**Background**

Bakeries and chilled-food packers pick soft products by hand because hard jaws mark them. We want a two-finger soft bellows gripper, driven by air, for a collaborative robot arm. Our buyers run their own lines and pay for their own repairs. It is a middle-priced tool: buyers compare prices, but a stopped line costs them more. We are a small machining shop and expect to sell 800 a year.

**Goals**

- Carry 300 g at 0.8 bar, with twice the grip force that the still load needs, at a friction of 0.5.
- Take food 40 to 100 mm wide and up to 60 mm tall. The operator resets the width with hand tools.
- On release, clear the food by at least 10 mm on each side.
- Let a mechanic replace a worn finger at the line without losing the width setting.
- Reach a million grips per finger.

**Constraints**

- Robot face: ISO 9409-1-50-4-M6, 63 mm across.
- Air: the buyer's controller supplies -0.5 to +1.0 bar through one 6 mm hose that comes down the arm. There is no electrical supply at the tool.
- Mass: at most 500 g.
- Size: at most 160 mm below the robot face, and nothing more than 150 mm sideways from the tool axis.
- Abuse: a 200 N knock down at the centre of either finger's mounting must not bend the tool, at any width setting in the food range.
- Hygiene: surfaces that touch food must be food grade. The tool is washed daily with mild detergent. No loose part may fall into the food, and a torn fragment must be easy to see.
- Tooling: the budget covers one modest mould and no press or casting tools. Assembly is by hand at a bench.

# The design

**What the brief asks of the grip**

1. **Pad force.** 300 g weighs 2.9 N. Two pads at a friction of 0.5 must each press with 2.9 / (2 × 0.5) = 2.9 N. Doubled, that is 5.9 N per pad at 0.8 bar.

2. **The knock sizes the metal.** Food 100 mm wide puts a finger's centre about 65 mm from the tool axis, so 200 N there bends the structure with 13 N m. The payload is trivial beside it.

**Layout: a post, a slotted plate and two modules**

3. **Slots set the width.** A row of holes at 10 mm pitch would be easier to repeat, but moving both fingers one step changes the gap by 20 mm. A finger could then spend 10 mm of stroke, and the force that goes with it, before touching the food. Slots allow any width. Each finger's centre slides from 30 to 75 mm, so the straight pads stand 30 to 120 mm apart.

4. **The post gives room for tools.** It is 39 mm long and leaves 37 mm between the flange screw heads and the plate, enough for a 5 mm hex key. It is solid 6061-T6, because a tube could hold wash water.

5. **Height.** Disc and boss 12, post 39, plate 3.4, socket 19 and finger 66 add up to 139 mm. The 66 mm finger lets 60 mm food stand below the sockets.

**The plate against a 200 N knock**

6. **Thickness.** The weakest section runs through the two 4.5 mm screw holes: 40 - 9 = 31 mm wide. In 3 mm sheet, 13,000 N mm / (31 × 3² / 6) = 280 MPa, above the alloy's yield of about 240. A 3.42 mm sheet gives 215 MPa. A 4 mm plate would add about 9 g.

7. **Holding the setting.** One M6 screw at 4 N m clamps each module with 4 / (0.2 × 0.006) = 3.3 kN. At a friction of 0.15, counted on one face, that holds 500 N along the slot. A tongue on the socket keeps the finger square: 0.4 mm of play over 12 mm of flank allows 1.9 degrees.

**A finger that is its own actuator**

8. **Shape.** The finger is one moulding of 60 Shore A silicone with three folds on its back and a flatter gripping side. Pressure swells the folds and curls the finger inward, vacuum spreads it, and vented it springs straight. No hinge, spring or bearing is needed.

9. **Torque.** The finger bends as if about a point 36 mm above the pad and 8 mm outside it. It needs 5.9 N × 0.036 m = 0.21 N m, and its half of the food's weight adds 1.5 N × 0.008 m = 0.01 N m. The estimate at 0.8 bar is 0.24 N m, which leaves about 6.3 N at the pad, still to be tested.

10. **Walls.** The valleys between folds are about 2.7 mm thick at the back and at least 3.6 mm at the sides, so they act as hoops. The thinner flanks, about 2.2 mm, do the flexing. The tip is solid for its last 11.5 mm.

**Holding and changing the finger**

11. **An inward bead.** An outward flange under a clamp ring would need about 5 mm all round. That makes the 35 mm root 45 mm wide, more than the plate, and adds a seam facing the food. Instead, the root ends in an inward bead that sits in the groove of an aluminium plug. The bead is 4.3 mm thick, and the gap past the plug's barb is 2.3 mm, so it is held by shape. The same gap squeezes the 2.8 mm root wall by 18% and seals it.

12. **One screw for air and clamping.** A hollow stainless stud passes through the slot, draws the plug against the socket's roof and carries the air fitting. At 2 N m it pulls with 1.7 kN. One bar over the 27 × 35 mm root pushes with 95 N. The stud sits only 5 mm from the plug's outer edge, so pressure and an 8.9 N grip together pry it with (95 × 13.5 + 8.9 × 67) / 5 = 376 N, still well below that. The stud's flange stands 0.4 mm clear of the plate, so it takes none of the clamp load but keeps the module on while the clamp screw is loose.

**Air line**

13. **One hose, one tee.** The plate is too thin for drilled passages. A push-in tee on the right module feeds that finger, and a 6 mm link tube feeds an elbow on the left one. A loop in the tube gives slack for resetting. The supply hose runs through a P-clip on the back of the post, which takes its pull off the tee. There are no cables.

**Making**

At 800 a year, only the fingers justify a mould.

- **Adapter disc:** turned 6061-T6, then drilled.
- **Post, sockets, plugs:** milled 6061-T6. Outside corners are rounded, and inside corners are sized for a cutter.
- **Plate:** laser cut. The 10.4 mm slot leaves 0.4 mm over the tongue for the cutting tolerance. Dowel holes are drilled in a jig.
- **Air studs:** turned 304 with a milled hexagon, then sent out for a nylon locking patch on the thread.
- **Fingers:** liquid silicone injected round a finned core. Two mould halves part on the plane of symmetry, with 1 degree of draft. The finger is blown off the core.
- **Bought:** screws, washers, dowels, O-rings, gaskets, fittings, tube and clip. The robot screws and clamp screws are ordered with a nylon locking patch.

**Assembly**

1. Push each wetted finger over its plug until the bead drops into the groove, then push both into the socket.
2. Roll an O-ring onto each air stud.
3. Set each tongue in its slot, drive the air stud, then the clamp screw with its thick washer.
4. Fit gaskets, tee, elbow and link tube. Leak-test at 1 bar.
5. Press the dowels into the post, screw on the disc, press in the flange dowel and fit the hose clip.
6. Bolt disc and post to the robot. Offer up the finished plate and drive its two screws from below, between the fingers.
7. Set the gap round a sample and push the supply hose into the tee.

The screws of post, plate and clip get food-grade threadlocker. To change a finger, unscrew the fitting and then the stud, and pull finger and plug out downward. The clamp screw stays tight, so the width is kept.

**Check against the brief**

- **300 g with double force at 0.8 bar:** 2.2 times by estimate with the present pad; to be tested.
- **Food 40 to 100 mm wide, 60 mm tall:** met with the present pads, 30 to 120 mm apart, and 66 mm fingers. A 5 mm hex key resets the width.
- **10 mm clearance on release:** about 12 mm at the pad for 20 degrees of spread (36 × sin 20°); to be tested. Missed at the top of tall, straight-sided food, because the finger barely moves near its root. The pad must stand further in than the face above it, by an amount still to be worked out; the modules then sit further out for the same food, and its weight pulls the fingers open harder, so slot length, plate thickness and grip force must be worked out again.
- **Finger change without losing the width:** met.
- **A million grips:** to be tested. Estimated wall stretch in a free curl is 40% at 0.8 bar and 50% at 1 bar, so running at 0.8 bar should help.
- **Robot face and single air hose:** met, with a 63 mm disc, a 31.5 mm spigot, four M6 screws on a 50 mm circle and one 6 mm hose. The hose's arch rises about 7 mm past the robot's face, so its clearance to the wrist at narrow settings is to be tested.
- **500 g:** about 0.4 kg from the sizes; met, to be confirmed on a scale.
- **160 mm high, 150 mm sideways:** met, at 139 mm and about 130 mm to the tube's loop at the widest setting.
- **200 N knock:** met across the food range with the present pad, at 215 MPa. At the very end of the slot, beyond that range, the same sum gives 248 MPa, slightly over yield. A knock on the mounting's outer edge, 16 mm further out, gives 268 MPa at the widest food. Both stay open: a 4 mm plate would bring them down to 181 and 196 MPa. The present plate serves only with that pad: one 10 mm deeper, to give the 10 mm clearance, puts the fingers at the slot's end for the widest food (65 + 10 = 75 mm), and this plate is then too thin.
- **Food-grade contact, visible fragments:** met. The fingers are food-grade blue silicone. Link tube and supply hose are blue food-grade tube, because pieces of a pale one would be harder to see; both come with the tool.
- **Washing:** to be tested. The open slots and the gaps under the stud flanges need rinsing.
- **No loose parts:** to be tested. Dowels are pressed and the screws of post, plate and clip locked. The user undoes the robot screws, clamp screws and air studs, and plain threads would leave them to rely on torque alone. All three therefore have a nylon locking patch on the thread, renewed once it turns freely. It uses up some torque, so the clamping forces worked out above are the most to expect and must be measured with it.
- **Tooling and price:** one mould and no press or casting tools; neither is costed yet, and quotes for the mould and the parts are needed before release.

One more weakness: if the air fails, the fingers straighten and may drop the food. That is unsolved: buyers have still to be asked whether they can allow it. If not, the controller's air supply needs a reserve tank behind a check valve.

**Pad and plate: still to be drawn**

The model that follows still has the shallow pad and the plate sized for it. Both hold up its release: the pad because the mould can't be cut before its shape is settled, and the plate because its slots and thickness depend on the pad.

design.py (build123d, millimetres) builds the pieces and their assembly, and ends with product, the parts list, where each made piece names the folder of its shop programs. Its other words: bodies: what moves as one, the first standing still; joins: how the copies of a body hold; joints: a tree, each at 0 in the pose drawn; holds_by: the pair that keeps a setting, or hand, or load; flexible: thin and springy; stops: copies that meet at the end of a range; cables: drawn only; order: each copy with the way it comes from, and how far; show: about six seconds of the product at work; stands: false if it is held, hung or bolted down; mounted: what a wall, door or bench holds; tube: a soft hose that may be pinched shut; prop: only held or worked on; flexes: a piece that bends as the hinge; hosted: borne by the machine named in part_of; slings: cloth or cord fast to two bodies; part_of: the larger machine; in_place: wound, tied or threaded where it sits; yearly: how many are made in a year; spec: the ratings, loads, sizes and flows of such a product; drives: what moves each axis; tools: tool points with their payload.

FILE: design.py
"""Two-finger soft bellows gripper for food.

A flange disc and a post carry a slotted plate. Two finger modules clamp in its slots and share one air line:
pressure curls the silicone fingers inward, vacuum spreads them, and vented they spring straight.
"""
import math
from bisect import bisect
from functools import cache
from itertools import pairwise

from build123d import *


# Setting
FLANGE_Z = 150  # the robot's tool face over the table
FINGER_X = 60  # each finger's centre from the tool axis
WIDE_SHIFT = 12
GRIP, WIDE_GRIP = 1, 19

# Adapter disc; its top mates with ISO 9409-1-50-4-M6
DISC_D, DISC_T = 63, 6
DISC_BOSS_H = 6
SPIGOT_D, SPIGOT_H = 31.48, 3  # 31.5 h7
BOLT_CIRCLE, BOLT_COUNT, BOLT_ANGLE = 50, 4, 22.5
FLANGE_DOWEL_D, FLANGE_DOWEL_L = 6, 10
FLANGE_DOWEL_ANGLE = BOLT_ANGLE + 45
SPARE_CIRCLE, SPARE_COUNT = 40, 8  # spare holes, which lighten the disc
PILOT_D, PILOT_H, PILOT_PLAY, PILOT_HOLE = 6, 3, 0.05, 4.5  # centres the post
EDGE = 0.4  # broken edges and lead-ins
CLEAR = {4: 4.5, 5: 5.5, 6: 6.6}  # clearance holes, ISO 273
PITCH = {4: 0.7, 5: 0.8, 6: 1}

# Post
POST_D, POST_FLATS, POST_L = 26, 24, 39
POST_SCREW_R, POST_DOWEL_R, POST_SCREW_ANGLE = 8, 9, 45
POST_SINK_D, POST_HEAD_D = 11.6, 11.2  # ISO 10642 M5, its head just below the face
POST_THREAD = {5: 12, 4: 10.5}  # tapped depths
DOWEL_D, DOWEL_L, DOWEL_IN = 4, 10, 7
DOWEL_PRESS, DOWEL_SLIP = 0.03, 0.1  # reamed under size, so that no dowel can drop into the food; drilled over size in the mating piece
DOWEL_HOLE = DOWEL_IN + 1
FOOT_R = 8  # screws across the plate, dowels along it
HOSE_H = 5  # the supply hose passes behind the post this high over the plate

# Plate
PLATE_L, PLATE_W, PLATE_R = 190, 40, 10
PLATE_T = 3.42
SLOT_W, SLOT_FROM = 10.4, 15  # 0.4 of play outlasts the laser's tolerance
SLOT_TO = 88.5

# Socket; +x is outward. Its top is closed but for the two holes that the clamp screw and the air stud fill
SOCKET_X, SOCKET_Y, SOCKET_H, SOCKET_R = 32, 40, 19, 8.5
SOCKET_RIM_R = 1
ROOF = 10
ROOT_PLAY = 0.1  # round the insert's flange
CLAMP_X, STUD_X = -8.5, 8.5
TONGUE_FROM, TONGUE_TO = -15, 3  # runs in the slot; 12 mm of flank keep the finger square within 2 degrees
TONGUE_W, TONGUE_H, TONGUE_R = 10, 2.5, 1
CLAMP_THREAD = 7.2  # tapped depth below the top face
PORT_D, PORT_L = 7, 2.4  # reamed; squeezes the stud seal 23%
BOSS_PLAY = 0.2  # round and over the insert's boss, so that the flange seats

# Finger; depths run down from the socket's mouth
ROOT_X, ROOT_Y, ROOT_R = 27, 35, 6
ROOT_H = 5.5  # inside the socket
ROOT_GRIP, ROOT_LEAD = 0.3, 0.6  # there the root is this much fuller all round, and has a lead-in
WALL = 2.5  # of the neck
BEAD_W, BEAD_H, BEAD_R = 1.5, 2.8, 0.5  # the inward bead that ends the root
NECK = 3
FINGER_L = 66
TIP_SOLID, FLOOR_R = 11.5, 3.3  # the chamber ends in a rounded floor
LOFT_STEP = 0.5
DRAFT = 1  # each way from the parting line, which runs down the middle of back and gripping face
# Outlines as (depth, size): three folds on the back, three ribs on the gripping face, then the wedge
BACK_LINE = [(NECK, ROOT_X / 2), (6, 13.5), (9, 14.5), (11.5, 15.5), (14, 14), (17, 7.5), (19.5, 3.5), (21, 3.5), (23, 8), (25.5, 14.5), (28, 16),
             (30.5, 14), (33.5, 8), (36, 3.5), (37.5, 3.5), (39.5, 8), (43, 14), (46, 16), (48.5, 13.5), (51, 3.5), (53, 2.5), (60, -5), (FINGER_L, -10.5)]
GRIP_LINE = [(NECK, -ROOT_X / 2), (4, -13.5), (7, -16.5), (14.5, -17), (17.5, -15), (23, -15), (25.5, -16.5), (31.5, -16.5), (34, -14.5), (38, -14.5),
             (41.5, -16), (50, -15.5), (FINGER_L, -14)]
SIDE_LINE = [(NECK, ROOT_Y / 2), (6, 17.5), (11.5, 18), (15, 17), (20, 16), (24, 16.5), (28, 17.5), (32, 16.5), (36.5, 15.5), (41, 16), (45, 17),
             (49, 16), (53, 15), (FINGER_L, 14)]
BACK_CORNER = [(NECK, ROOT_R), (6, 6), (11.5, 7.5), (20, 5.5), (28, 7.5), (36.5, 5.5), (46, 7.5), (52, 5), (60, 3), (FINGER_L, 1.4)]
GRIP_CORNER = [(NECK, ROOT_R), (6, 6), (18, 5), (50, 5), (60, 3), (FINGER_L, 1.4)]
# The chamber is oval at each valley, whose wall is a hoop, 2.7 thick at the back and 3.6 or more at the sides; the flanks of the folds,
# about 2.2 thick, do the flexing. In a free curl no wall stretches more than 40% at 0.8 bar and 50% at 1 bar
BORE_X, BORE_Y, BORE_R = ROOT_X - 2 * WALL, ROOT_Y - 2 * WALL, ROOT_R - WALL
FIN_END, FLOOR = 50.5, FINGER_L - TIP_SOLID
FIN_LINE = [(NECK, BORE_X / 2), (6, BORE_X / 2), (9.5, 12.4), (11, 12.9), (13, 11.5), (16.5, 3.4), (20, 0.7), (23.5, 3), (25.8, 10), (28, 12), (30.2, 10),
            (33, 3.4), (36.5, 0.8), (40, 3.4), (42.5, 9), (44.7, 11), (46.9, 9), (48.5, 2.7), (FIN_END, 0.6), (FLOOR, 0.6)]
CHANNEL_LINE = [(NECK, -BORE_X / 2), (5, -BORE_X / 2), (11, -13.8), (20, -12.5), (28, -13), (36.5, -12.3), (FLOOR, -12.5)]
HOOP_LINE = [(NECK, BORE_Y / 2), (6, BORE_Y / 2), (11.5, 15.6), (20, 12.2), (28, 14.8), (36.5, 11.9), (44, 14.4), (FIN_END, 12.8), (FLOOR, 12.8)]
FIN_CORNER = [(NECK, BORE_R), (6, BORE_R), (11.5, 5.5), (20, 7.5), (28, 6.5), (36.5, 6.8), (45, 6), (FLOOR, 4.5)]
CHANNEL_CORNER = [(NECK, BORE_R), (12, BORE_R), (20, 5.3), (28, 5), (36.5, 5.3), (45, 4.5), (FLOOR, 3.5)]
BEND_AT = (-7, 22)  # x and depth of the one hinge that gives the tip its travel
SPREAD, CURL = 20, 26  # degrees: the tip goes 15 mm out at about -0.45 bar, and 19 mm in at +1 bar
PAD = (-15, 58)  # x and depth of the spot that grips

# Clamp insert: a plug that the finger is pulled over. The bead lies in its groove, 4.3 thick behind a gap of 2.3 between barb and socket;
# that gap squeezes the root 18% down to the socket's mouth, which keeps air in and dirt out
INSERT_T = SOCKET_H - ROOF - ROOT_H  # the flange, as large as the finger's neck
BARB, BARB_H = 0.3, 3  # stands out from the finger's bore
GROOVE, GROOVE_H = 2, 3  # sunk from the barb
NOSE_H, NOSE_ANGLE = 3, 30
BARB_X, BARB_Y, BARB_R = BORE_X + 2 * BARB, BORE_Y + 2 * BARB, BORE_R + BARB
INSERT_L = INSERT_T + GROOVE_H + BARB_H + NOSE_H
CUP_X, CUP_Y, CUP_R, CUP_ROOF = 15.6, 23, 3.5, 1.5  # cuts into the end of the stud's hole, and so lets the air through
BOSS_D, BOSS_H = 9.6, ROOF - PORT_L - BOSS_PLAY
BOSS_THREAD = 8.4

# Air stud: a hollow shoulder screw that draws the insert against the socket's roof. Its flange stands clear of the plate,
# and keeps the module on while the clamp screw is loose. Undone, it frees the finger, and the socket keeps its setting
STUD_FLATS, STUD_HEAD_D, STUD_H = 10, 11.2, 8  # a 10 mm socket passes the clamp washer by 1.1
STUD_FLANGE_D, STUD_FLANGE_T = 14, 1
STUD_D, STUD_FLOAT, STUD_LEAD = 10, 0.4, 0.3  # the neck in the slot, the gap under the flange, and the neck's lead-in
STUD_NECK = PLATE_T + STUD_FLOAT
TAIL_D, TAIL_L = 6, 9.5
RELIEF_D, RELIEF_L = 4.7, 2  # ends the thread and holds the stud seal captive
STUD_BORE = 2.5
FITTING_D, FITTING_THREAD = 5, 4.8  # M5 port
STUD_EDGE = 0.6

# Bought parts
CAP_HEAD = {4: (7, 4, 3), 6: (10, 6, 5)}  # ISO 4762: head across, high, key
FLANGE_SCREW, POST_SCREW, SMALL_SCREW, CLAMP_SCREW = (6, 14), (5, 25), (4, 12), (6, 12)  # thread, length
STUD_SEAL = (4.5, 1.5)  # O-ring: bore, cord
FLANGE_WASHER = (6.4, 12, 1.6)  # ISO 7089 M6
CLAMP_WASHER = (6.4, 17, 3)  # DIN 7349 M6
GASKET = (5.1, 8, 0.5)
CLIP_W, CLIP_T, CLIP_BEND, CLIP_GAP = 10, 1.2, 1, 0.2  # P-clip for the supply hose
CLIP_HOLE, CLIP_REACH, CLIP_END = 4.4, 11, 16  # its screw hole, and from the hose to that hole and to the legs' end
CLIP_WASHER = (4.3, 9, 0.8)  # ISO 7089 M4

# Air line: a push-in elbow on the left module; the run tee on the right one takes the supply
TUBE_D, TUBE_BORE = 6, 4
FIT_THREAD_L, FIT_FLATS, FIT_HEX_H, FIT_BORE = 4, 8, 2, 2.5
FIT_SWIVEL_D, FIT_SWIVEL_H = 4.5, 3
FIT_POST_D, FIT_BARREL_D, FIT_AXIS_H = 9, 10.4, 7.3
FIT_REACH, FIT_TUBE_IN = 17, 13
COLLAR_T, COLLAR_GAP, SLEEVE_D, SLEEVE_L = 1.2, 1.2, 7.6, 5.6
RING_T, RING_D, RING_L, BEAD = 0.6, 8.6, 3, 0.4
ELBOW_ANGLE = -36
TUBE_WAY = [(-26, -20.5, 0.3), (-4, -18.5, 0), (22, -9, -2.2), (46, 8, -5)]  # x, y, height over the fittings' axes; it passes between the flange screws' axes
LOOP_R, LOOP_ANGLE = 20, 42  # slack for the spacing
HOSE_R, HOSE_LEAD = 20, 6  # the supply hose's bends, and its straight run out of the tee

# The load, a rolled pastry, gripped where it lies
PASTRY_ROWS = [(-56, 33, 38), (-44, 39, 48), (-26, 43.5, 56), (-6, 45.6, 60), (14, 45, 55), (30, 39, 44), (40, 29, 30)]  # y, half width, height
PASTRY_SIDE = [(0.6, 0), (0.9, 0.08), (1, 0.28), (0.86, 0.62), (0.5, 0.9)]  # shares of half width and height
PASTRY_TURNS, PASTRY_STEP = 6, 1


def tap_drill(d):
    return round(d - PITCH[d], 1)


def drill_depth(d, thread):
    """Full-diameter depth of the hole under a thread of that depth."""
    return thread + 1.6 * PITCH[d]


def point(d):
    """Length of a 118 degree drill point."""
    return d / 2 / math.tan(math.radians(59))


def polar(r, angle):
    return r * math.cos(math.radians(angle)), r * math.sin(math.radians(angle))


BOLTS = [polar(BOLT_CIRCLE / 2, BOLT_ANGLE + 360 / BOLT_COUNT * k) for k in range(BOLT_COUNT)]
SPARES = [polar(SPARE_CIRCLE / 2, 360 / SPARE_COUNT * k) for k in range(SPARE_COUNT)]
FLANGE_DOWEL = polar(BOLT_CIRCLE / 2, FLANGE_DOWEL_ANGLE)
POST_SCREWS = [polar(POST_SCREW_R, POST_SCREW_ANGLE + a) for a in (0, 180)]
POST_DOWEL = polar(POST_DOWEL_R, POST_SCREW_ANGLE + 90)
FOOT_SCREWS = [(0, FOOT_R), (0, -FOOT_R)]
FOOT_DOWELS = [(FOOT_R, 0), (-FOOT_R, 0)]

POST_TOP = FLANGE_Z - DISC_T - DISC_BOSS_H
PLATE_TOP = POST_TOP - POST_L
SOCKET_TOP = PLATE_TOP - PLATE_T
MOUTH_Z = SOCKET_TOP - SOCKET_H
FITTING_Z = SOCKET_TOP + STUD_H + GASKET[2]
TUBE_Z = FITTING_Z + FIT_AXIS_H
CLIP_Z = HOSE_H + CLIP_REACH  # the clip's screw over the post's foot

UP, DOWN = (Align.CENTER, Align.CENTER, Align.MIN), (Align.CENTER, Align.CENTER, Align.MAX)


def hole_shape(*steps, tip=0):
    """A hole down from z = 0 as a solid: (diameter, depth) along its wall, then a point of that length."""
    with BuildPart() as hole:
        with BuildSketch(Plane.XZ):
            Polygon((0, 0), *((d / 2, -z) for d, z in steps), (0, -steps[-1][1] - tip), align=None)
        revolve(axis=Axis.Z)
    return hole.part


def plain_hole(d, depth, tip=0):
    return hole_shape((d + 2 * EDGE, 0), (d, EDGE), (d, depth), tip=tip)


def tapped_hole(d, thread, flat=False):
    """Blind and tapped; flat if a flat-bottom drill makes it."""
    core = tap_drill(d)
    return hole_shape((d + EDGE, 0), (d, EDGE / 2), (d, thread), (core, thread), (core, drill_depth(d, thread)), tip=0 if flat else point(core))


def from_above(z):
    return Plane.XY.offset(z)


def from_below(z):
    """x stays, y is mirrored."""
    return Plane((0, 0, z), x_dir=(1, 0, 0), z_dir=(0, 0, -1))


def make_adapter_disc():
    """Origin: the middle of the face that lies on the robot."""
    foot = -DISC_T - DISC_BOSS_H
    with BuildPart() as disc:
        Cylinder(DISC_D / 2, DISC_T, align=DOWN)
        Cylinder(SPIGOT_D / 2, SPIGOT_H, align=UP)
        Cylinder(POST_D / 2, -foot, align=DOWN)
        Cylinder((PILOT_D - PILOT_PLAY) / 2, PILOT_H - foot, align=DOWN)
        rims = ((SPIGOT_D, SPIGOT_H), (DISC_D, 0), (DISC_D, -DISC_T), (POST_D, foot), (PILOT_D - PILOT_PLAY, foot - PILOT_H))
        chamfer([e for e in disc.edges().filter_by(GeomType.CIRCLE) if any(math.dist((2 * e.radius, e.arc_center.Z), rim) < 0.01 for rim in rims)], EDGE)
        with Locations(from_below(-DISC_T)), Locations(*[(x, -y) for x, y in BOLTS + SPARES]):
            add(plain_hole(CLEAR[6], DISC_T), mode=Mode.SUBTRACT)
        with Locations(FLANGE_DOWEL):
            add(plain_hole(FLANGE_DOWEL_D - DOWEL_PRESS, DISC_T), mode=Mode.SUBTRACT)
        with Locations(from_above(SPIGOT_H)), Locations(*POST_SCREWS):
            CounterSinkHole(CLEAR[5] / 2, POST_SINK_D / 2, counter_sink_angle=90)
        with Locations(from_below(foot)), Locations((POST_DOWEL[0], -POST_DOWEL[1])):
            add(plain_hole(DOWEL_D + DOWEL_SLIP, SPIGOT_H - foot), mode=Mode.SUBTRACT)
    return disc.part


def make_post():
    """Solid, so that it holds no wash water. Origin: the middle of the top face."""
    dowel_hole = plain_hole(DOWEL_D - DOWEL_PRESS, DOWEL_HOLE, tip=point(DOWEL_D))
    with BuildPart() as post:
        with BuildSketch():
            Circle(POST_D / 2)
            Rectangle(POST_FLATS, POST_FLATS, mode=Mode.INTERSECT)
        extrude(amount=-POST_L)
        chamfer(post.edges().filter_by(Axis.Z, reverse=True), EDGE)
        add(plain_hole(PILOT_D, PILOT_HOLE, tip=point(PILOT_D)), mode=Mode.SUBTRACT)
        with Locations(*POST_SCREWS):
            add(tapped_hole(5, POST_THREAD[5]), mode=Mode.SUBTRACT)
        with Locations(POST_DOWEL):
            add(dowel_hole, mode=Mode.SUBTRACT)
        with Locations(from_below(-POST_L)):
            with Locations(*FOOT_SCREWS):
                add(tapped_hole(4, POST_THREAD[4]), mode=Mode.SUBTRACT)
            with Locations(*FOOT_DOWELS):
                add(dowel_hole, mode=Mode.SUBTRACT)
        with Locations(Plane((0, POST_FLATS / 2, CLIP_Z - POST_L), z_dir=(0, 1, 0))):
            add(tapped_hole(4, POST_THREAD[4]), mode=Mode.SUBTRACT)
    return post.part


def plate_outline():
    with BuildSketch() as outline:
        RectangleRounded(PLATE_L, PLATE_W, PLATE_R)
        with GridLocations(SLOT_FROM + SLOT_TO, 0, 2, 1):
            SlotOverall(SLOT_TO - SLOT_FROM, SLOT_W, mode=Mode.SUBTRACT)
        with Locations(*FOOT_SCREWS):
            Circle(CLEAR[4] / 2, mode=Mode.SUBTRACT)
    return outline.sketch


def make_plate():
    """Origin: the middle of the underside."""
    with BuildPart() as plate:
        extrude(plate_outline(), amount=PLATE_T)
        with Locations(from_above(PLATE_T)), Locations(*FOOT_DOWELS):
            add(plain_hole(DOWEL_D + DOWEL_SLIP, PLATE_T), mode=Mode.SUBTRACT)
    return plate.part


def make_socket():
    """Origin: the middle of the face that lies on the plate."""
    with BuildPart() as socket:
        with BuildSketch():
            RectangleRounded(SOCKET_X, SOCKET_Y, SOCKET_R)
        extrude(amount=-SOCKET_H)
        fillet(socket.faces().sort_by(Axis.Z)[0].edges(), SOCKET_RIM_R)
        chamfer(socket.faces().sort_by(Axis.Z)[-1].edges(), EDGE)
        with BuildSketch(Plane.XY.offset(-SOCKET_H)):
            RectangleRounded(ROOT_X + 2 * ROOT_PLAY, ROOT_Y + 2 * ROOT_PLAY, ROOT_R + ROOT_PLAY)
        extrude(amount=SOCKET_H - ROOF, mode=Mode.SUBTRACT)
        chamfer(socket.faces().sort_by(Axis.Z)[0].inner_wires()[0].edges(), EDGE)
        with BuildSketch() as tongue:
            with Locations((TONGUE_TO, 0)):
                Rectangle(TONGUE_TO - TONGUE_FROM - TONGUE_W / 2, TONGUE_W, align=(Align.MAX, Align.CENTER))
            fillet(tongue.vertices().group_by(Axis.X)[-1], TONGUE_R)
            with Locations((TONGUE_FROM + TONGUE_W / 2, 0)):
                Circle(TONGUE_W / 2)
        extrude(amount=TONGUE_H)
        chamfer(socket.faces().sort_by(Axis.Z)[-1].edges(), EDGE)
        with Locations((CLAMP_X, 0, TONGUE_H)):
            add(tapped_hole(6, TONGUE_H + CLAMP_THREAD, flat=True), mode=Mode.SUBTRACT)
        with Locations((STUD_X, 0)):
            add(plain_hole(PORT_D, PORT_L), mode=Mode.SUBTRACT)
        with Locations((STUD_X, 0, -ROOF)):
            Cylinder(BOSS_D / 2 + BOSS_PLAY, ROOF - PORT_L, align=UP, mode=Mode.SUBTRACT)
    return socket.part


def make_clamp_insert():
    """Origin: the middle of the flange's top, which seats on the socket's roof."""
    with BuildPart() as insert:
        with BuildSketch():
            RectangleRounded(ROOT_X, ROOT_Y, ROOT_R)
        extrude(amount=-INSERT_T)
        with BuildSketch(Plane.XY.offset(-INSERT_T)):
            RectangleRounded(BARB_X - 2 * GROOVE, BARB_Y - 2 * GROOVE, BARB_R - GROOVE)
        extrude(amount=-GROOVE_H)
        with BuildSketch(Plane.XY.offset(-INSERT_T - GROOVE_H)):
            RectangleRounded(BARB_X, BARB_Y, BARB_R)
        extrude(amount=-BARB_H)
        extrude(insert.faces().sort_by(Axis.Z)[0], amount=NOSE_H, taper=NOSE_ANGLE)
        with Locations((STUD_X, 0)):
            Cylinder(BOSS_D / 2, BOSS_H, align=UP)
        chamfer(insert.faces().sort_by(Axis.Z)[-1].edges(), EDGE)
        with Locations((STUD_X, 0, BOSS_H)):
            add(tapped_hole(TAIL_D, BOSS_THREAD, flat=True), mode=Mode.SUBTRACT)
        with BuildSketch(Plane.XY.offset(-CUP_ROOF)):
            RectangleRounded(CUP_X, CUP_Y, CUP_R)
        extrude(amount=CUP_ROOF - INSERT_L, mode=Mode.SUBTRACT)
    return insert.part


def make_air_stud():
    """Origin: the shoulder that seats on the socket."""
    with BuildPart() as stud:
        Cylinder(STUD_D / 2, STUD_NECK, align=UP)
        chamfer(stud.faces().sort_by(Axis.Z)[0].edges(), STUD_LEAD)
        with Locations((0, 0, STUD_NECK)):
            Cylinder(STUD_FLANGE_D / 2, STUD_FLANGE_T, align=UP)
        with BuildSketch(Plane.XY.offset(STUD_H)):
            Circle(STUD_HEAD_D / 2)
            RegularPolygon(STUD_FLATS / 2, 6, major_radius=False, rotation=30, mode=Mode.INTERSECT)
        extrude(amount=STUD_NECK + STUD_FLANGE_T - STUD_H)
        chamfer(stud.faces().sort_by(Axis.Z)[-1].edges(), EDGE)
        Cylinder(RELIEF_D / 2, RELIEF_L, align=DOWN)
        with Locations((0, 0, -RELIEF_L)):
            Cylinder(TAIL_D / 2, TAIL_L - RELIEF_L, align=DOWN)
        chamfer(stud.faces().sort_by(Axis.Z)[0].edges(), STUD_EDGE)
        with Locations((0, 0, STUD_H)):
            add(tapped_hole(FITTING_D, FITTING_THREAD), mode=Mode.SUBTRACT)
        Hole(STUD_BORE / 2)
    return stud.part


def along(line, depth):
    """The size at any depth, on a curve through the points that never overshoots them."""
    depth = min(max(depth, line[0][0]), line[-1][0])
    rates = [(v - u) / (b - a) for (a, u), (b, v) in pairwise(line)]
    slopes = [rates[0], *(2 * p * q / (p + q) if p * q > 0 else 0 for p, q in pairwise(rates)), rates[-1]]
    k = min(bisect([a for a, _ in line], depth), len(rates)) - 1
    (a, u), (b, v) = line[k:k + 2]
    t = (depth - a) / (b - a)
    return (1 - t) ** 2 * ((1 + 2 * t) * u + t * (b - a) * slopes[k]) + t * t * ((3 - 2 * t) * v + (t - 1) * (b - a) * slopes[k + 1])


def skin_section(depth):
    front, back, half, front_r, back_r = (along(line, depth) for line in (GRIP_LINE, BACK_LINE, SIDE_LINE, GRIP_CORNER, BACK_CORNER))
    draft = half * math.tan(math.radians(DRAFT))
    with BuildSketch() as section:
        Polygon((front, 0), (front + draft, -half), (back - draft, -half), (back, 0), (back - draft, half), (front + draft, half), align=None)
        fillet(section.vertices().group_by(Axis.X)[1], front_r)
        fillet(section.vertices().group_by(Axis.X)[-2], back_r)
    return section.sketch


def chamber_section(depth):
    """The air chamber: a fin in each fold, and a channel behind the gripping wall, which hardly stretches."""
    front, back, half, front_r, back_r = (along(line, depth) for line in (CHANNEL_LINE, FIN_LINE, HOOP_LINE, CHANNEL_CORNER, FIN_CORNER))
    with BuildSketch() as section:
        Polygon((front, -half), (back, -half), (back, half), (front, half), align=None)
        fillet(section.vertices().group_by(Axis.X)[0], front_r)
        fillet(section.vertices().group_by(Axis.X)[-1], back_r)
    return section.sketch


def lofted(section, end):
    """From the neck down to that depth."""
    with BuildPart() as body:
        for k in range(round((end - NECK) / LOFT_STEP) + 1):
            depth = NECK + k * LOFT_STEP
            with BuildSketch(Plane.XY.offset(-depth)):
                add(section(depth))
        loft()
    return body.part


@cache
def finger_skin():
    bellows = lofted(skin_section, FINGER_L)
    with BuildPart() as skin:
        with BuildSketch():
            RectangleRounded(ROOT_X + 2 * ROOT_GRIP, ROOT_Y + 2 * ROOT_GRIP, ROOT_R + ROOT_GRIP)
        extrude(amount=ROOT_H)
        chamfer(skin.faces().sort_by(Axis.Z)[-1].edges(), ROOT_LEAD)
        extrude(skin_section(NECK), amount=NECK, dir=(0, 0, -1))
        add(bellows)
    return skin.part


@cache
def finger_chamber():
    """The air chamber and its mouth."""
    fins = lofted(chamber_section, FIN_END)
    with BuildPart() as chamber:
        with BuildSketch(Plane.XY.offset(ROOT_H - BEAD_H)):
            add(chamber_section(NECK))
        extrude(amount=BEAD_H - ROOT_H - NECK)
        fillet(chamber.faces().sort_by(Axis.Z)[-1].edges(), BEAD_R)
        with BuildSketch(Plane.XY.offset(ROOT_H)):
            RectangleRounded(BORE_X - 2 * BEAD_W, BORE_Y - 2 * BEAD_W, BORE_R - BEAD_W)
        extrude(amount=-BEAD_H)
        with BuildSketch(Plane.XY.offset(-FIN_END)):
            add(chamber_section(FIN_END))
        extrude(amount=FIN_END - FLOOR)
        fillet(chamber.faces().sort_by(Axis.Z)[0].edges(), FLOOR_R)
        add(fins)
    return chamber.part


def make_finger():
    """One moulding of 60 Shore A food-grade silicone. Origin: the middle of the socket's mouth."""
    skin, chamber = finger_skin(), finger_chamber()
    with BuildPart() as finger:
        add(skin)
        add(chamber, mode=Mode.SUBTRACT)
    return finger.part


def make_cap_screw(d, length):
    across, high, key = CAP_HEAD[d]
    with BuildPart() as screw:
        Cylinder(across / 2, high, align=UP)
        chamfer(screw.faces().sort_by(Axis.Z)[-1].edges(), across / 20)
        Cylinder(d / 2, length, align=DOWN)
        chamfer(screw.faces().sort_by(Axis.Z)[0].edges(), 0.6 * PITCH[d])
        with BuildSketch(Plane.XY.offset(high)):
            RegularPolygon(key / 2, 6, major_radius=False)
        extrude(amount=-0.55 * high, mode=Mode.SUBTRACT)
    return screw.part


def make_post_screw(d, length, across=POST_HEAD_D, key=3):
    with BuildPart() as screw:
        Cone(d / 2, across / 2, (across - d) / 2, align=DOWN)
        Cylinder(d / 2, length, align=DOWN)
        chamfer(screw.faces().sort_by(Axis.Z)[0].edges(), 0.6 * PITCH[d])
        with BuildSketch():
            RegularPolygon(key / 2, 6, major_radius=False)
        extrude(amount=-0.45 * d, mode=Mode.SUBTRACT)
    return screw.part


def make_washer(bore, across, thick):
    with BuildPart() as washer:
        Cylinder(across / 2, thick, align=UP)
        Hole(bore / 2)
    return washer.part


def make_dowel(d, length):
    with BuildPart() as dowel:
        Cylinder(d / 2, length, align=UP)
        chamfer(dowel.edges().filter_by(GeomType.CIRCLE), d / 10)
    return dowel.part


def make_o_ring(bore, cord):
    with BuildPart() as ring:
        Torus((bore + cord) / 2, cord / 2)
    return ring.part


def make_hose_clip():
    """Origin: under the hose, which runs along y; the lower leg lies on z = 0."""
    r, bend = (TUBE_D + CLIP_T) / 2, CLIP_BEND + CLIP_T / 2  # to the middle of the band
    axis, upper = r + CLIP_T / 2, 1.5 * CLIP_T + CLIP_GAP
    fall = math.degrees(math.asin((axis - upper - bend) / (r + bend)))
    knee = polar(r + bend, fall)[0]
    with BuildPart() as clip:
        with BuildLine(Plane.XZ) as band:
            Line((CLIP_END, CLIP_T / 2), (0, CLIP_T / 2))
            CenterArc((0, axis), r, -90, -270 - fall)
            CenterArc((knee, upper + bend), bend, 180 - fall, 90 + fall)
            Line((knee, upper), (CLIP_END, upper))
        with BuildSketch(Plane((CLIP_END, 0, CLIP_T / 2), x_dir=(0, 1, 0), z_dir=(-1, 0, 0))):
            Rectangle(CLIP_W, CLIP_T)
        sweep(path=band.line)
        with Locations((CLIP_REACH, 0)):
            Hole(CLIP_HOLE / 2)
        fillet(clip.edges().filter_by(Axis.Z).group_by(Axis.X)[-1], 0.4 * CLIP_W)
    return clip.part


SIDE_PORT = Location((0, 0, FIT_AXIS_H), (0, 90, 0))
TOP_PORT = Location((0, 0, FIT_AXIS_H))
RING_AT = FIT_REACH - COLLAR_T - COLLAR_GAP - RING_T


def make_fitting_stud():
    """The threaded part of a push-in fitting; its body swivels on it. Origin: under the hexagon."""
    with BuildPart() as stud:
        with BuildSketch():
            RegularPolygon(FIT_FLATS / 2, 6, major_radius=False)
        extrude(amount=FIT_HEX_H)
        Cylinder(FITTING_D / 2, FIT_THREAD_L, align=DOWN)
        chamfer(stud.faces().sort_by(Axis.Z)[0].edges(), 0.6 * PITCH[FITTING_D])
        Cylinder(FIT_SWIVEL_D / 2, FIT_HEX_H + FIT_SWIVEL_H, align=UP)
        with Locations((0, 0, FIT_HEX_H + FIT_SWIVEL_H)):
            Cone(FIT_SWIVEL_D / 2 + BEAD, FIT_SWIVEL_D / 2, 1, align=DOWN)
        Hole(FIT_BORE / 2)
    return stud.part


def make_fitting_body(*ports):
    """An elbow with the side port, a run tee with the top port as well."""
    end, stop = RING_AT, FIT_REACH - FIT_TUBE_IN
    with BuildPart() as body:
        with Locations((0, 0, FIT_HEX_H)):
            Cylinder(FIT_POST_D / 2, FIT_AXIS_H - FIT_HEX_H + FIT_POST_D / 2 - 1.2, align=UP)
        chamfer(body.faces().sort_by(Axis.Z)[-1].edges(), 1)
        with Locations(*ports):
            Cone(FIT_POST_D / 2 - 1, FIT_BARREL_D / 2, stop - 1, align=UP)
            with Locations((0, 0, stop - 1)):
                Cylinder(FIT_BARREL_D / 2, end - stop + 1, align=UP)
        with Locations(*ports):
            Cylinder(FIT_BORE / 2, end, align=UP, mode=Mode.SUBTRACT)
            with Locations((0, 0, end)):
                Cylinder(TUBE_D / 2, end - stop, align=DOWN, mode=Mode.SUBTRACT)
                Cylinder(RING_D / 2, SLEEVE_L, align=DOWN, mode=Mode.SUBTRACT)
        Cylinder(FIT_SWIVEL_D / 2, FIT_HEX_H + FIT_SWIVEL_H, align=UP, mode=Mode.SUBTRACT)
        with Locations((0, 0, FIT_HEX_H + FIT_SWIVEL_H)):
            Cylinder(FIT_SWIVEL_D / 2 + BEAD, 1, align=DOWN, mode=Mode.SUBTRACT)
        Cylinder(FIT_BORE / 2 + 0.1, FIT_AXIS_H + FIT_BORE / 2 + 0.2, align=UP, mode=Mode.SUBTRACT)
    return body.part


def make_fitting_ring():
    """Pressed into the body; it guides the collar and keeps it in."""
    with BuildPart() as ring:
        Cylinder(FIT_BARREL_D / 2 - 0.2, RING_T, align=UP)
        Cylinder(RING_D / 2, RING_L, align=DOWN)
        Hole(SLEEVE_D / 2)
    return ring.part


def make_fitting_collar():
    """The release collar. Origin: its outer face."""
    with BuildPart() as collar:
        Cylinder(FIT_BARREL_D / 2, COLLAR_T, align=DOWN)
        chamfer(collar.faces().sort_by(Axis.Z)[-1].edges(), EDGE)
        Cylinder(SLEEVE_D / 2, COLLAR_T + SLEEVE_L, align=DOWN)
        with Locations((0, 0, -COLLAR_T - SLEEVE_L)):
            Cone(SLEEVE_D / 2, SLEEVE_D / 2 + BEAD, SLEEVE_L - COLLAR_GAP - RING_T - RING_L, align=UP)
        Hole(TUBE_D / 2)
    return collar.part


def tube_way():
    """From the elbow round the front of the post, behind the right clamp screw, and in a loop to the tee."""
    port = FINGER_X + STUD_X
    out = Vector(*polar(1, ELBOW_ANGLE))
    elbow, tee = Vector(-port, 0, TUBE_Z), Vector(port, 0, TUBE_Z)
    loop, back = tee + Vector(FIT_REACH + 4, LOOP_R), Vector(*polar(1, LOOP_ANGLE))
    loop_start = loop + Vector(*polar(LOOP_R, LOOP_ANGLE + 90))
    with BuildLine() as way:
        start = Line(elbow + out * (FIT_REACH - FIT_TUBE_IN), elbow + out * (FIT_REACH + 1))
        Spline(start @ 1, *((x, y, TUBE_Z + z) for x, y, z in TUBE_WAY), loop_start, tangents=(out, back))
        TangentArc(loop_start, loop - Vector(0, LOOP_R), tangent=back)
        Line(loop - Vector(0, LOOP_R), tee + Vector(FIT_REACH - FIT_TUBE_IN, 0))
    return way.wire()


def make_link_tube():
    way = tube_way()
    with BuildPart() as tube:
        with BuildSketch(Plane(way @ 0, z_dir=way % 0)):
            Circle(TUBE_D / 2)
            Circle(TUBE_BORE / 2, mode=Mode.SUBTRACT)
        sweep(path=way)
    return tube.part


def make_pastry():
    with BuildPart() as pastry:
        for y, half, high in PASTRY_ROWS:
            side = [(u * half, v * high) for u, v in PASTRY_SIDE]
            with BuildSketch(Plane.XZ.offset(-y)):
                with BuildLine():
                    crust = Spline([*side, (0, high), *((-u, v) for u, v in side[::-1])])
                    Line(crust @ 1, crust @ 0)
                make_face()
        loft()
        split(bisect_by=Plane.XY)
        y, half, high = PASTRY_ROWS[0]
        for turn in range(1, PASTRY_TURNS + 1):
            share = 1 - turn / (PASTRY_TURNS + 1)
            with BuildSketch(Plane.XZ.offset(-y)), Locations((0, 0.47 * high)):
                Ellipse(share * half, share * high / 2)
            extrude(amount=turn * PASTRY_STEP)
    return pastry.part


if __name__ == "__main__":
    flange = Pos(0, 0, FLANGE_Z)
    flip = Rot(180, 0, 0)
    modules = [Pos(FINGER_X, 0, SOCKET_TOP), Pos(-FINGER_X, 0, SOCKET_TOP) * Rot(0, 0, 180)]  # right, left
    tee = Pos(FINGER_X + STUD_X, 0, FITTING_Z)
    elbow = Pos(-FINGER_X - STUD_X, 0, FITTING_Z) * Rot(0, 0, ELBOW_ANGLE)
    finger, socket, insert, stud = make_finger(), make_socket(), make_clamp_insert(), make_air_stud()
    m4, dowel, collar, fitting_stud = make_cap_screw(*SMALL_SCREW), make_dowel(DOWEL_D, DOWEL_L), make_fitting_collar(), make_fitting_stud()
    ring = make_fitting_ring()
    clip = Plane((0, POST_FLATS / 2, PLATE_TOP + HOSE_H), x_dir=(0, 0, 1), z_dir=(0, 1, 0)).location
    clip_eye = clip * Pos(CLIP_REACH, 0, 2 * CLIP_T + CLIP_GAP)
    assembly = Compound(children=[
        flange * make_adapter_disc(),  # Adapter disc-1
        flange * Pos(*FLANGE_DOWEL, -FLANGE_DOWEL_L / 2) * make_dowel(FLANGE_DOWEL_D, FLANGE_DOWEL_L),  # Flange dowel-1
        *[flange * Pos(x, y, -DISC_T) * flip * make_washer(*FLANGE_WASHER) for x, y in BOLTS],  # Flange washer
        *[flange * Pos(x, y, -DISC_T - FLANGE_WASHER[2]) * flip * make_cap_screw(*FLANGE_SCREW) for x, y in BOLTS],  # Flange screw
        Pos(0, 0, POST_TOP) * make_post(),  # Post-1
        *[flange * Pos(x, y, SPIGOT_H - (POST_SINK_D - POST_HEAD_D) / 2) * make_post_screw(*POST_SCREW) for x, y in POST_SCREWS],  # Post screw
        Pos(*POST_DOWEL, POST_TOP - DOWEL_IN) * dowel,  # Post dowel-1
        *[Pos(x, y, PLATE_TOP + DOWEL_IN) * flip * dowel for x, y in FOOT_DOWELS],  # Post dowel
        Pos(0, 0, SOCKET_TOP) * make_plate(),  # Plate-1
        *[Pos(x, y, SOCKET_TOP) * flip * m4 for x, y in FOOT_SCREWS],  # Plate screw
        *[at * socket for at in modules],  # Socket
        *[at * Pos(0, 0, -SOCKET_H) * finger for at in modules],  # Finger
        *[at * Pos(0, 0, -ROOF) * insert for at in modules],  # Clamp insert
        *[at * Pos(STUD_X, 0, -PORT_L / 2) * make_o_ring(*STUD_SEAL) for at in modules],  # Stud seal
        *[at * Pos(STUD_X, 0, 0) * stud for at in modules],  # Air stud
        *[at * Pos(CLAMP_X, 0, PLATE_T) * make_washer(*CLAMP_WASHER) for at in modules],  # Clamp washer
        *[at * Pos(CLAMP_X, 0, PLATE_T + CLAMP_WASHER[2]) * make_cap_screw(*CLAMP_SCREW) for at in modules],  # Clamp screw
        *[at * Pos(STUD_X, 0, STUD_H) * make_washer(*GASKET) for at in modules],  # Port gasket
        tee * fitting_stud,  # Tee stud-1
        tee * make_fitting_body(SIDE_PORT, TOP_PORT),  # Tee body-1
        *[tee * port * Pos(0, 0, RING_AT) * ring for port in (SIDE_PORT, TOP_PORT)],  # Tee ring
        *[tee * port * Pos(0, 0, FIT_REACH) * collar for port in (SIDE_PORT, TOP_PORT)],  # Tee collar
        elbow * fitting_stud,  # Elbow stud-1
        elbow * make_fitting_body(SIDE_PORT),  # Elbow body-1
        elbow * SIDE_PORT * Pos(0, 0, RING_AT) * ring,  # Elbow ring-1
        elbow * SIDE_PORT * Pos(0, 0, FIT_REACH) * collar,  # Elbow collar-1
        make_link_tube(),  # Link tube-1
        clip * make_hose_clip(),  # Hose clip-1
        clip_eye * make_washer(*CLIP_WASHER),  # Clip washer-1
        clip_eye * Pos(0, 0, CLIP_WASHER[2]) * m4,  # Clip screw-1
        Pos(0, 0, 0) * make_pastry(),  # Pastry-1
    ])


def thread(male, d, start, end, x=0):
    return {"male": male, "d": d, "pitch": PITCH[d], "from": [x, 0, start], "to": [x, 0, end]}


def fitting(name, bought, grams):
    return {
        f"{name} stud": {"bought": bought, "material": "stainless steel 304", "finish": "stainless steel", "grams": 1.5, "threads": [thread(True, FITTING_D, 0, -FIT_THREAD_L)]},
        f"{name} body": {"bought": bought, "material": "pbt", "finish": "black plastic", "grams": grams},
        f"{name} ring": {"bought": bought, "material": "stainless steel 304", "finish": "stainless steel", "grams": 0.45},
        f"{name} collar": {"bought": bought, "material": "pom", "finish": "black plastic", "grams": 0.3},
    }


def module_copies(n):
    return [f"{name}-{n}" for name in ("Socket", "Clamp insert", "Stud seal", "Air stud", "Clamp washer", "Clamp screw", "Port gasket")]


def hose_way():
    """From the tee in a slack arch down behind the plate, through the clip, and round and up to the wrist, where the arm's clips take it."""
    x, z = FINGER_X + STUD_X, TUBE_Z + FIT_REACH + HOSE_LEAD
    y, low, r = POST_FLATS / 2 + CLIP_T + TUBE_D / 2, PLATE_TOP + HOSE_H, HOSE_R
    left = -CLIP_W / 2 - HOSE_LEAD / 2
    return [["right module", [x, 0, TUBE_Z + FIT_REACH - FIT_TUBE_IN], ABOVE], ["right module", [x, 0, z], ABOVE],
            ["right module", [x, r, z + r], [0, 1, 0]], ["right module", [x, 2 * r, z], BELOW],
            ["frame", [2 * r, 1.5 * r, PLATE_TOP + TUBE_D / 2], [-1, -0.5, 0]],
            ["frame", [CLIP_W / 2, y, low], [-1, 0, 0]], ["frame", [left, y, low], [-1, 0, 0]],
            ["frame", [left - r, y + r, low], [0, 1, 0]], ["frame", [left - r, y + 2 * r, low + r], ABOVE], ["frame", [left - r, y + 2 * r, FLANGE_Z], ABOVE]]


def put(copies, way, travel):
    return {"put": copies, "from": way, "travel": travel}


ABOVE, BELOW, BEHIND = [0, 0, 1], [0, 0, -1], [0, 1, 0]
SIDES = (("right", 1, 1), ("left", 2, -1))  # name, copy number, direction along x
TEE = ["Tee stud-1", "Tee body-1", "Tee ring-1", "Tee ring-2", "Tee collar-1", "Tee collar-2"]
ELBOW = ["Elbow stud-1", "Elbow body-1", "Elbow ring-1", "Elbow collar-1"]
PORTS = (("Tee", 1), ("Tee", 2), ("Elbow", 1))
SLIDE_IN, SLIDE_OUT = SLOT_FROM - (FINGER_X + TONGUE_FROM), SLOT_TO - (FINGER_X + STUD_X + STUD_D / 2)
INLET = [FINGER_X + STUD_X, 0, TUBE_Z + FIT_REACH - 2]
PAYLOAD_KG, WORKING_BAR = 0.3, 1
KNOCK = 200  # N: a hand's full force on a module, more than a collaborative arm pushes with


def fingers(angle):
    return {"right finger": angle, "left finger": angle}


def spacing(shift):
    return {"right spacing": shift, "left spacing": shift}


product = {
    "name": "Two-finger soft bellows food gripper",
    "yearly": 800,
    "part_of": "collaborative robot arm",
    "stands": False,
    "mounted": ["Adapter disc-1", *(f"Flange screw-{k + 1}" for k in range(BOLT_COUNT))],
    "pieces": {
        "Adapter disc": {"folder": "adapter_disc", "material": "aluminium 6061-T6", "finish": "aluminium"},
        "Post": {"folder": "post", "material": "aluminium 6061-T6", "finish": "aluminium"},
        "Plate": {"folder": "plate", "material": "aluminium 6061-T6", "finish": "aluminium"},
        "Socket": {"folder": "socket", "material": "aluminium 6061-T6", "finish": "aluminium"},
        "Clamp insert": {"folder": "clamp_insert", "material": "aluminium 6061-T6", "finish": "aluminium", "threads": [thread(False, TAIL_D, BOSS_H, BOSS_H - BOSS_THREAD, STUD_X)]},
        "Air stud": {"folder": "air_stud", "material": "stainless steel 304", "finish": "stainless steel", "threads": [thread(True, TAIL_D, -RELIEF_L, -TAIL_L)]},
        "Finger": {"folder": "finger", "material": "silicone", "finish": "#0a36d6 silicone rubber"},
        "Flange screw": {"bought": "ISO4762 M6x14", "finish": "stainless steel", "hosted": True},
        "Flange washer": {"bought": "ISO7089 M6", "finish": "stainless steel"},
        "Flange dowel": {"bought": "ISO2338 6x10", "finish": "stainless steel"},
        "Post screw": {"bought": "ISO10642 M5x25", "finish": "stainless steel"},
        "Post dowel": {"bought": "ISO2338 4x10", "finish": "stainless steel"},
        "Plate screw": {"bought": "ISO4762 M4x12", "finish": "stainless steel"},
        "Stud seal": {"bought": "ORING 4.5x1.5", "material": "rubber FKM", "finish": "black rubber"},
        "Clamp screw": {"bought": "ISO4762 M6x12", "finish": "stainless steel"},
        "Clamp washer": {"bought": "thick washer DIN 7349 M6, 6.4 x 17 x 3, stainless, blackened", "material": "stainless steel 304", "finish": "blackened steel", "grams": 4.6},
        "Port gasket": {"bought": "sealing washer for M5 fittings, 5.1 x 8 x 0.5, nylon", "material": "PA6", "finish": "black plastic", "grams": 0.02},
        **fitting("Tee", "compact push-in run tee M5, 6 mm tube, swivelling, 10 bar", 3),
        **fitting("Elbow", "compact push-in elbow M5, 6 mm tube, swivelling, 10 bar", 2),
        "Link tube": {"bought": "polyurethane air tube 6 x 4, blue, food grade, 10 bar", "material": "TPU", "finish": "#0a36d6 plastic", "grams": 5, "flexible": True, "tube": TUBE_D},
        "Hose clip": {"bought": "nylon P-clip 6 mm, 10 wide, M4, black", "material": "pa6", "finish": "black plastic", "grams": 0.65, "flexible": True},
        "Clip washer": {"bought": "ISO7089 M4", "finish": "stainless steel"},
        "Clip screw": {"bought": "ISO4762 M4x12", "finish": "stainless steel"},
        "Pastry": {"bought": "rolled almond pastry", "finish": "#d08a2e paint", "grams": 70, "prop": True},
    },
    "bodies": {
        "frame": ["Adapter disc-1", "Post-1", "Plate-1"],
        "right module": module_copies(1) + TEE,
        "left module": module_copies(2) + ELBOW,
        "right bellows": ["Finger-1"],
        "left bellows": ["Finger-2"],
    },
    "joins": [
        ["Flange dowel-1", "Adapter disc-1", "press"],
        *([f"Post dowel-{k}", "Post-1", "press"] for k in (1, 2, 3)),
        *([f"{name} stud-1", f"{name} body-1", "snap"] for name in ("Tee", "Elbow")),
        *([f"{name} ring-{k}", f"{name} body-1", "press"] for name, k in PORTS),
        *(["Link tube-1", f"{name} collar-1", "press"] for name in ("Tee", "Elbow")),
    ],
    "joints": [
        # Set by hand, at rest and empty: one M6 screw at 4 N m clamps the plate between washer and socket, and holds at most 500 N along the slot, as the locking patch uses up some torque
        *({"name": f"{side} spacing", "type": "slide", "on": "frame", "moves": f"{side} module", "at": [way * FINGER_X, 0, SOCKET_TOP], "axis": [way, 0, 0],
           "range": [SLIDE_IN, SLIDE_OUT], "holds_by": [f"Clamp washer-{n}", "Plate-1"]} for side, n, way in SIDES),
        # The root stays clamped, and the finger bends along its length while its folds swell
        *({"name": f"{side} finger", "type": "hinge", "on": f"{side} module", "moves": f"{side} bellows", "at": [way * (FINGER_X + BEND_AT[0]), 0, MOUTH_Z - BEND_AT[1]],
           "axis": [0, way, 0], "range": [-SPREAD, CURL], "flexes": f"Finger-{n}"} for side, n, way in SIDES),
    ],
    "stops": [stop for side, n, _ in SIDES for stop in (
        {"joint": f"{side} spacing", "at": SLIDE_IN, "between": [f"Socket-{n}", "Plate-1"]},
        {"joint": f"{side} spacing", "at": SLIDE_OUT, "between": [f"Air stud-{n}", "Plate-1"]})],
    # The fittings swivel and the tube's loop opens or closes as the spacing changes
    "slings": [["Link tube-1", "left module", "right module"]],
    # Supply: the tool has no wire, board or sensor. The controller stands in its own box (24 V, 2 A; 5 to 7 bar in) and holds the valve,
    # regulator, relief valve and ejector; one 6 mm tube brings -0.5 to +1 bar to the tee's top port, and the link tube passes it on to the elbow.
    # The clip on the post takes the hose's pull and the wrist's turning off the tee.
    "cables": [{"d": TUBE_D, "finish": "#0a36d6 plastic", "through": hose_way()}],
    "drives": [{"joint": f"{side} finger", "by": [f"Socket-{n}", f"Finger-{n}"], "rated": 0.24, "peak": 0.32, "speed": 180} for side, n, _ in SIDES],
    "tools": [{"on": f"Finger-{n}", "at": [way * (FINGER_X + PAD[0]), 0, MOUTH_Z - PAD[1]], "payload_kg": PAYLOAD_KG / 2} for _, n, way in SIDES],
    "order": [
        *(step for side, n, _ in SIDES for step in (
            {"group": f"{side} finger", "steps": [
                {"put": [f"Clamp insert-{n}"]},  # held by its flange
                put([f"Finger-{n}"], BELOW, 15)]},  # wetted; the bead rides over the nose, drops into the groove and stops on the flange
            {"group": f"{side} module", "steps": [{"put": [f"Socket-{n}"]}, put([f"@{side} finger"], BELOW, 25)]},  # to the roof; the squeezed root keeps it there
            {"group": f"{side} stud", "steps": [{"put": [f"Air stud-{n}"]}, put([f"Stud seal-{n}"], BELOW, 15)]})),
        *({"group": f"flange screw {k}", "steps": [{"put": [f"Flange screw-{k}"]}, put([f"Flange washer-{k}"], ABOVE, 20)]} for k in range(1, BOLT_COUNT + 1)),
        {"group": "plate with modules", "steps": [
            {"put": ["Plate-1"]},
            *(step for side, n, _ in SIDES for step in (
                put([f"@{side} module"], BELOW, 20),
                put([f"@{side} stud"], ABOVE, 20),
                put([f"Clamp washer-{n}"], ABOVE, 10),
                put([f"Clamp screw-{n}"], ABOVE, 20),
                put([f"Port gasket-{n}"], ABOVE, 10))),
            put(TEE, ABOVE, 15),
            put(ELBOW, ABOVE, 15),
            {"put": ["Link tube-1"], "in_place": "threaded"}]},  # bent by hand, and each end pushed into its fitting
        {"put": ["Post-1"]},
        put(["Post dowel-1"], ABOVE, 15),
        put(["Post dowel-2", "Post dowel-3"], BELOW, 15),
        put(["Adapter disc-1"], ABOVE, 15),
        put(["Post screw-1", "Post screw-2"], ABOVE, 30),
        put(["Flange dowel-1"], ABOVE, 15),
        put(["Hose clip-1"], BEHIND, 20),
        put(["Clip washer-1"], BEHIND, 20),
        put(["Clip screw-1"], BEHIND, 25),
        # Disc and post go on the robot first; the plate follows, finished and leak-tested, and its screws are driven between the fingers
        *(put([f"@flange screw {k}"], BELOW, 20) for k in range(1, BOLT_COUNT + 1)),
        put(["@plate with modules"], BELOW, 40),
        put(["Plate screw-1", "Plate screw-2"], BELOW, 20),
        put(["Pastry-1"], BELOW, 70),
    ],
    "show": [
        {"move": fingers(-SPREAD), "seconds": 0.6},
        {"move": fingers(GRIP), "seconds": 0.5},
        {"move": fingers(GRIP), "seconds": 0.6},
        {"move": fingers(-SPREAD), "seconds": 0.5},
        {"move": spacing(WIDE_SHIFT), "seconds": 0.7},
        {"move": fingers(WIDE_GRIP), "seconds": 0.7},
        {"move": fingers(WIDE_GRIP), "seconds": 0.7},
        {"move": fingers(-SPREAD), "seconds": 0.7},
        {"move": spacing(0), "seconds": 0.7},
        {"move": fingers(GRIP), "seconds": 0.5},
    ],
    "spec": {
        "grams": 375,
        "mates": [["Adapter disc-1", "PCD 50"]],
        "loads": [*({"in": f"Finger-{n}", "bar": WORKING_BAR} for _, n, _ in SIDES),
                  {"on": "Socket-1", "newtons": KNOCK, "way": BELOW, "at": [FINGER_X, 0, SOCKET_TOP]}],
        "flows": [{"of": "air", "bar": WORKING_BAR, "in": INLET, "out": [way * (FINGER_X - 5), 0, MOUTH_Z - 45], "bore": 2} for _, _, way in SIDES],
    },
}
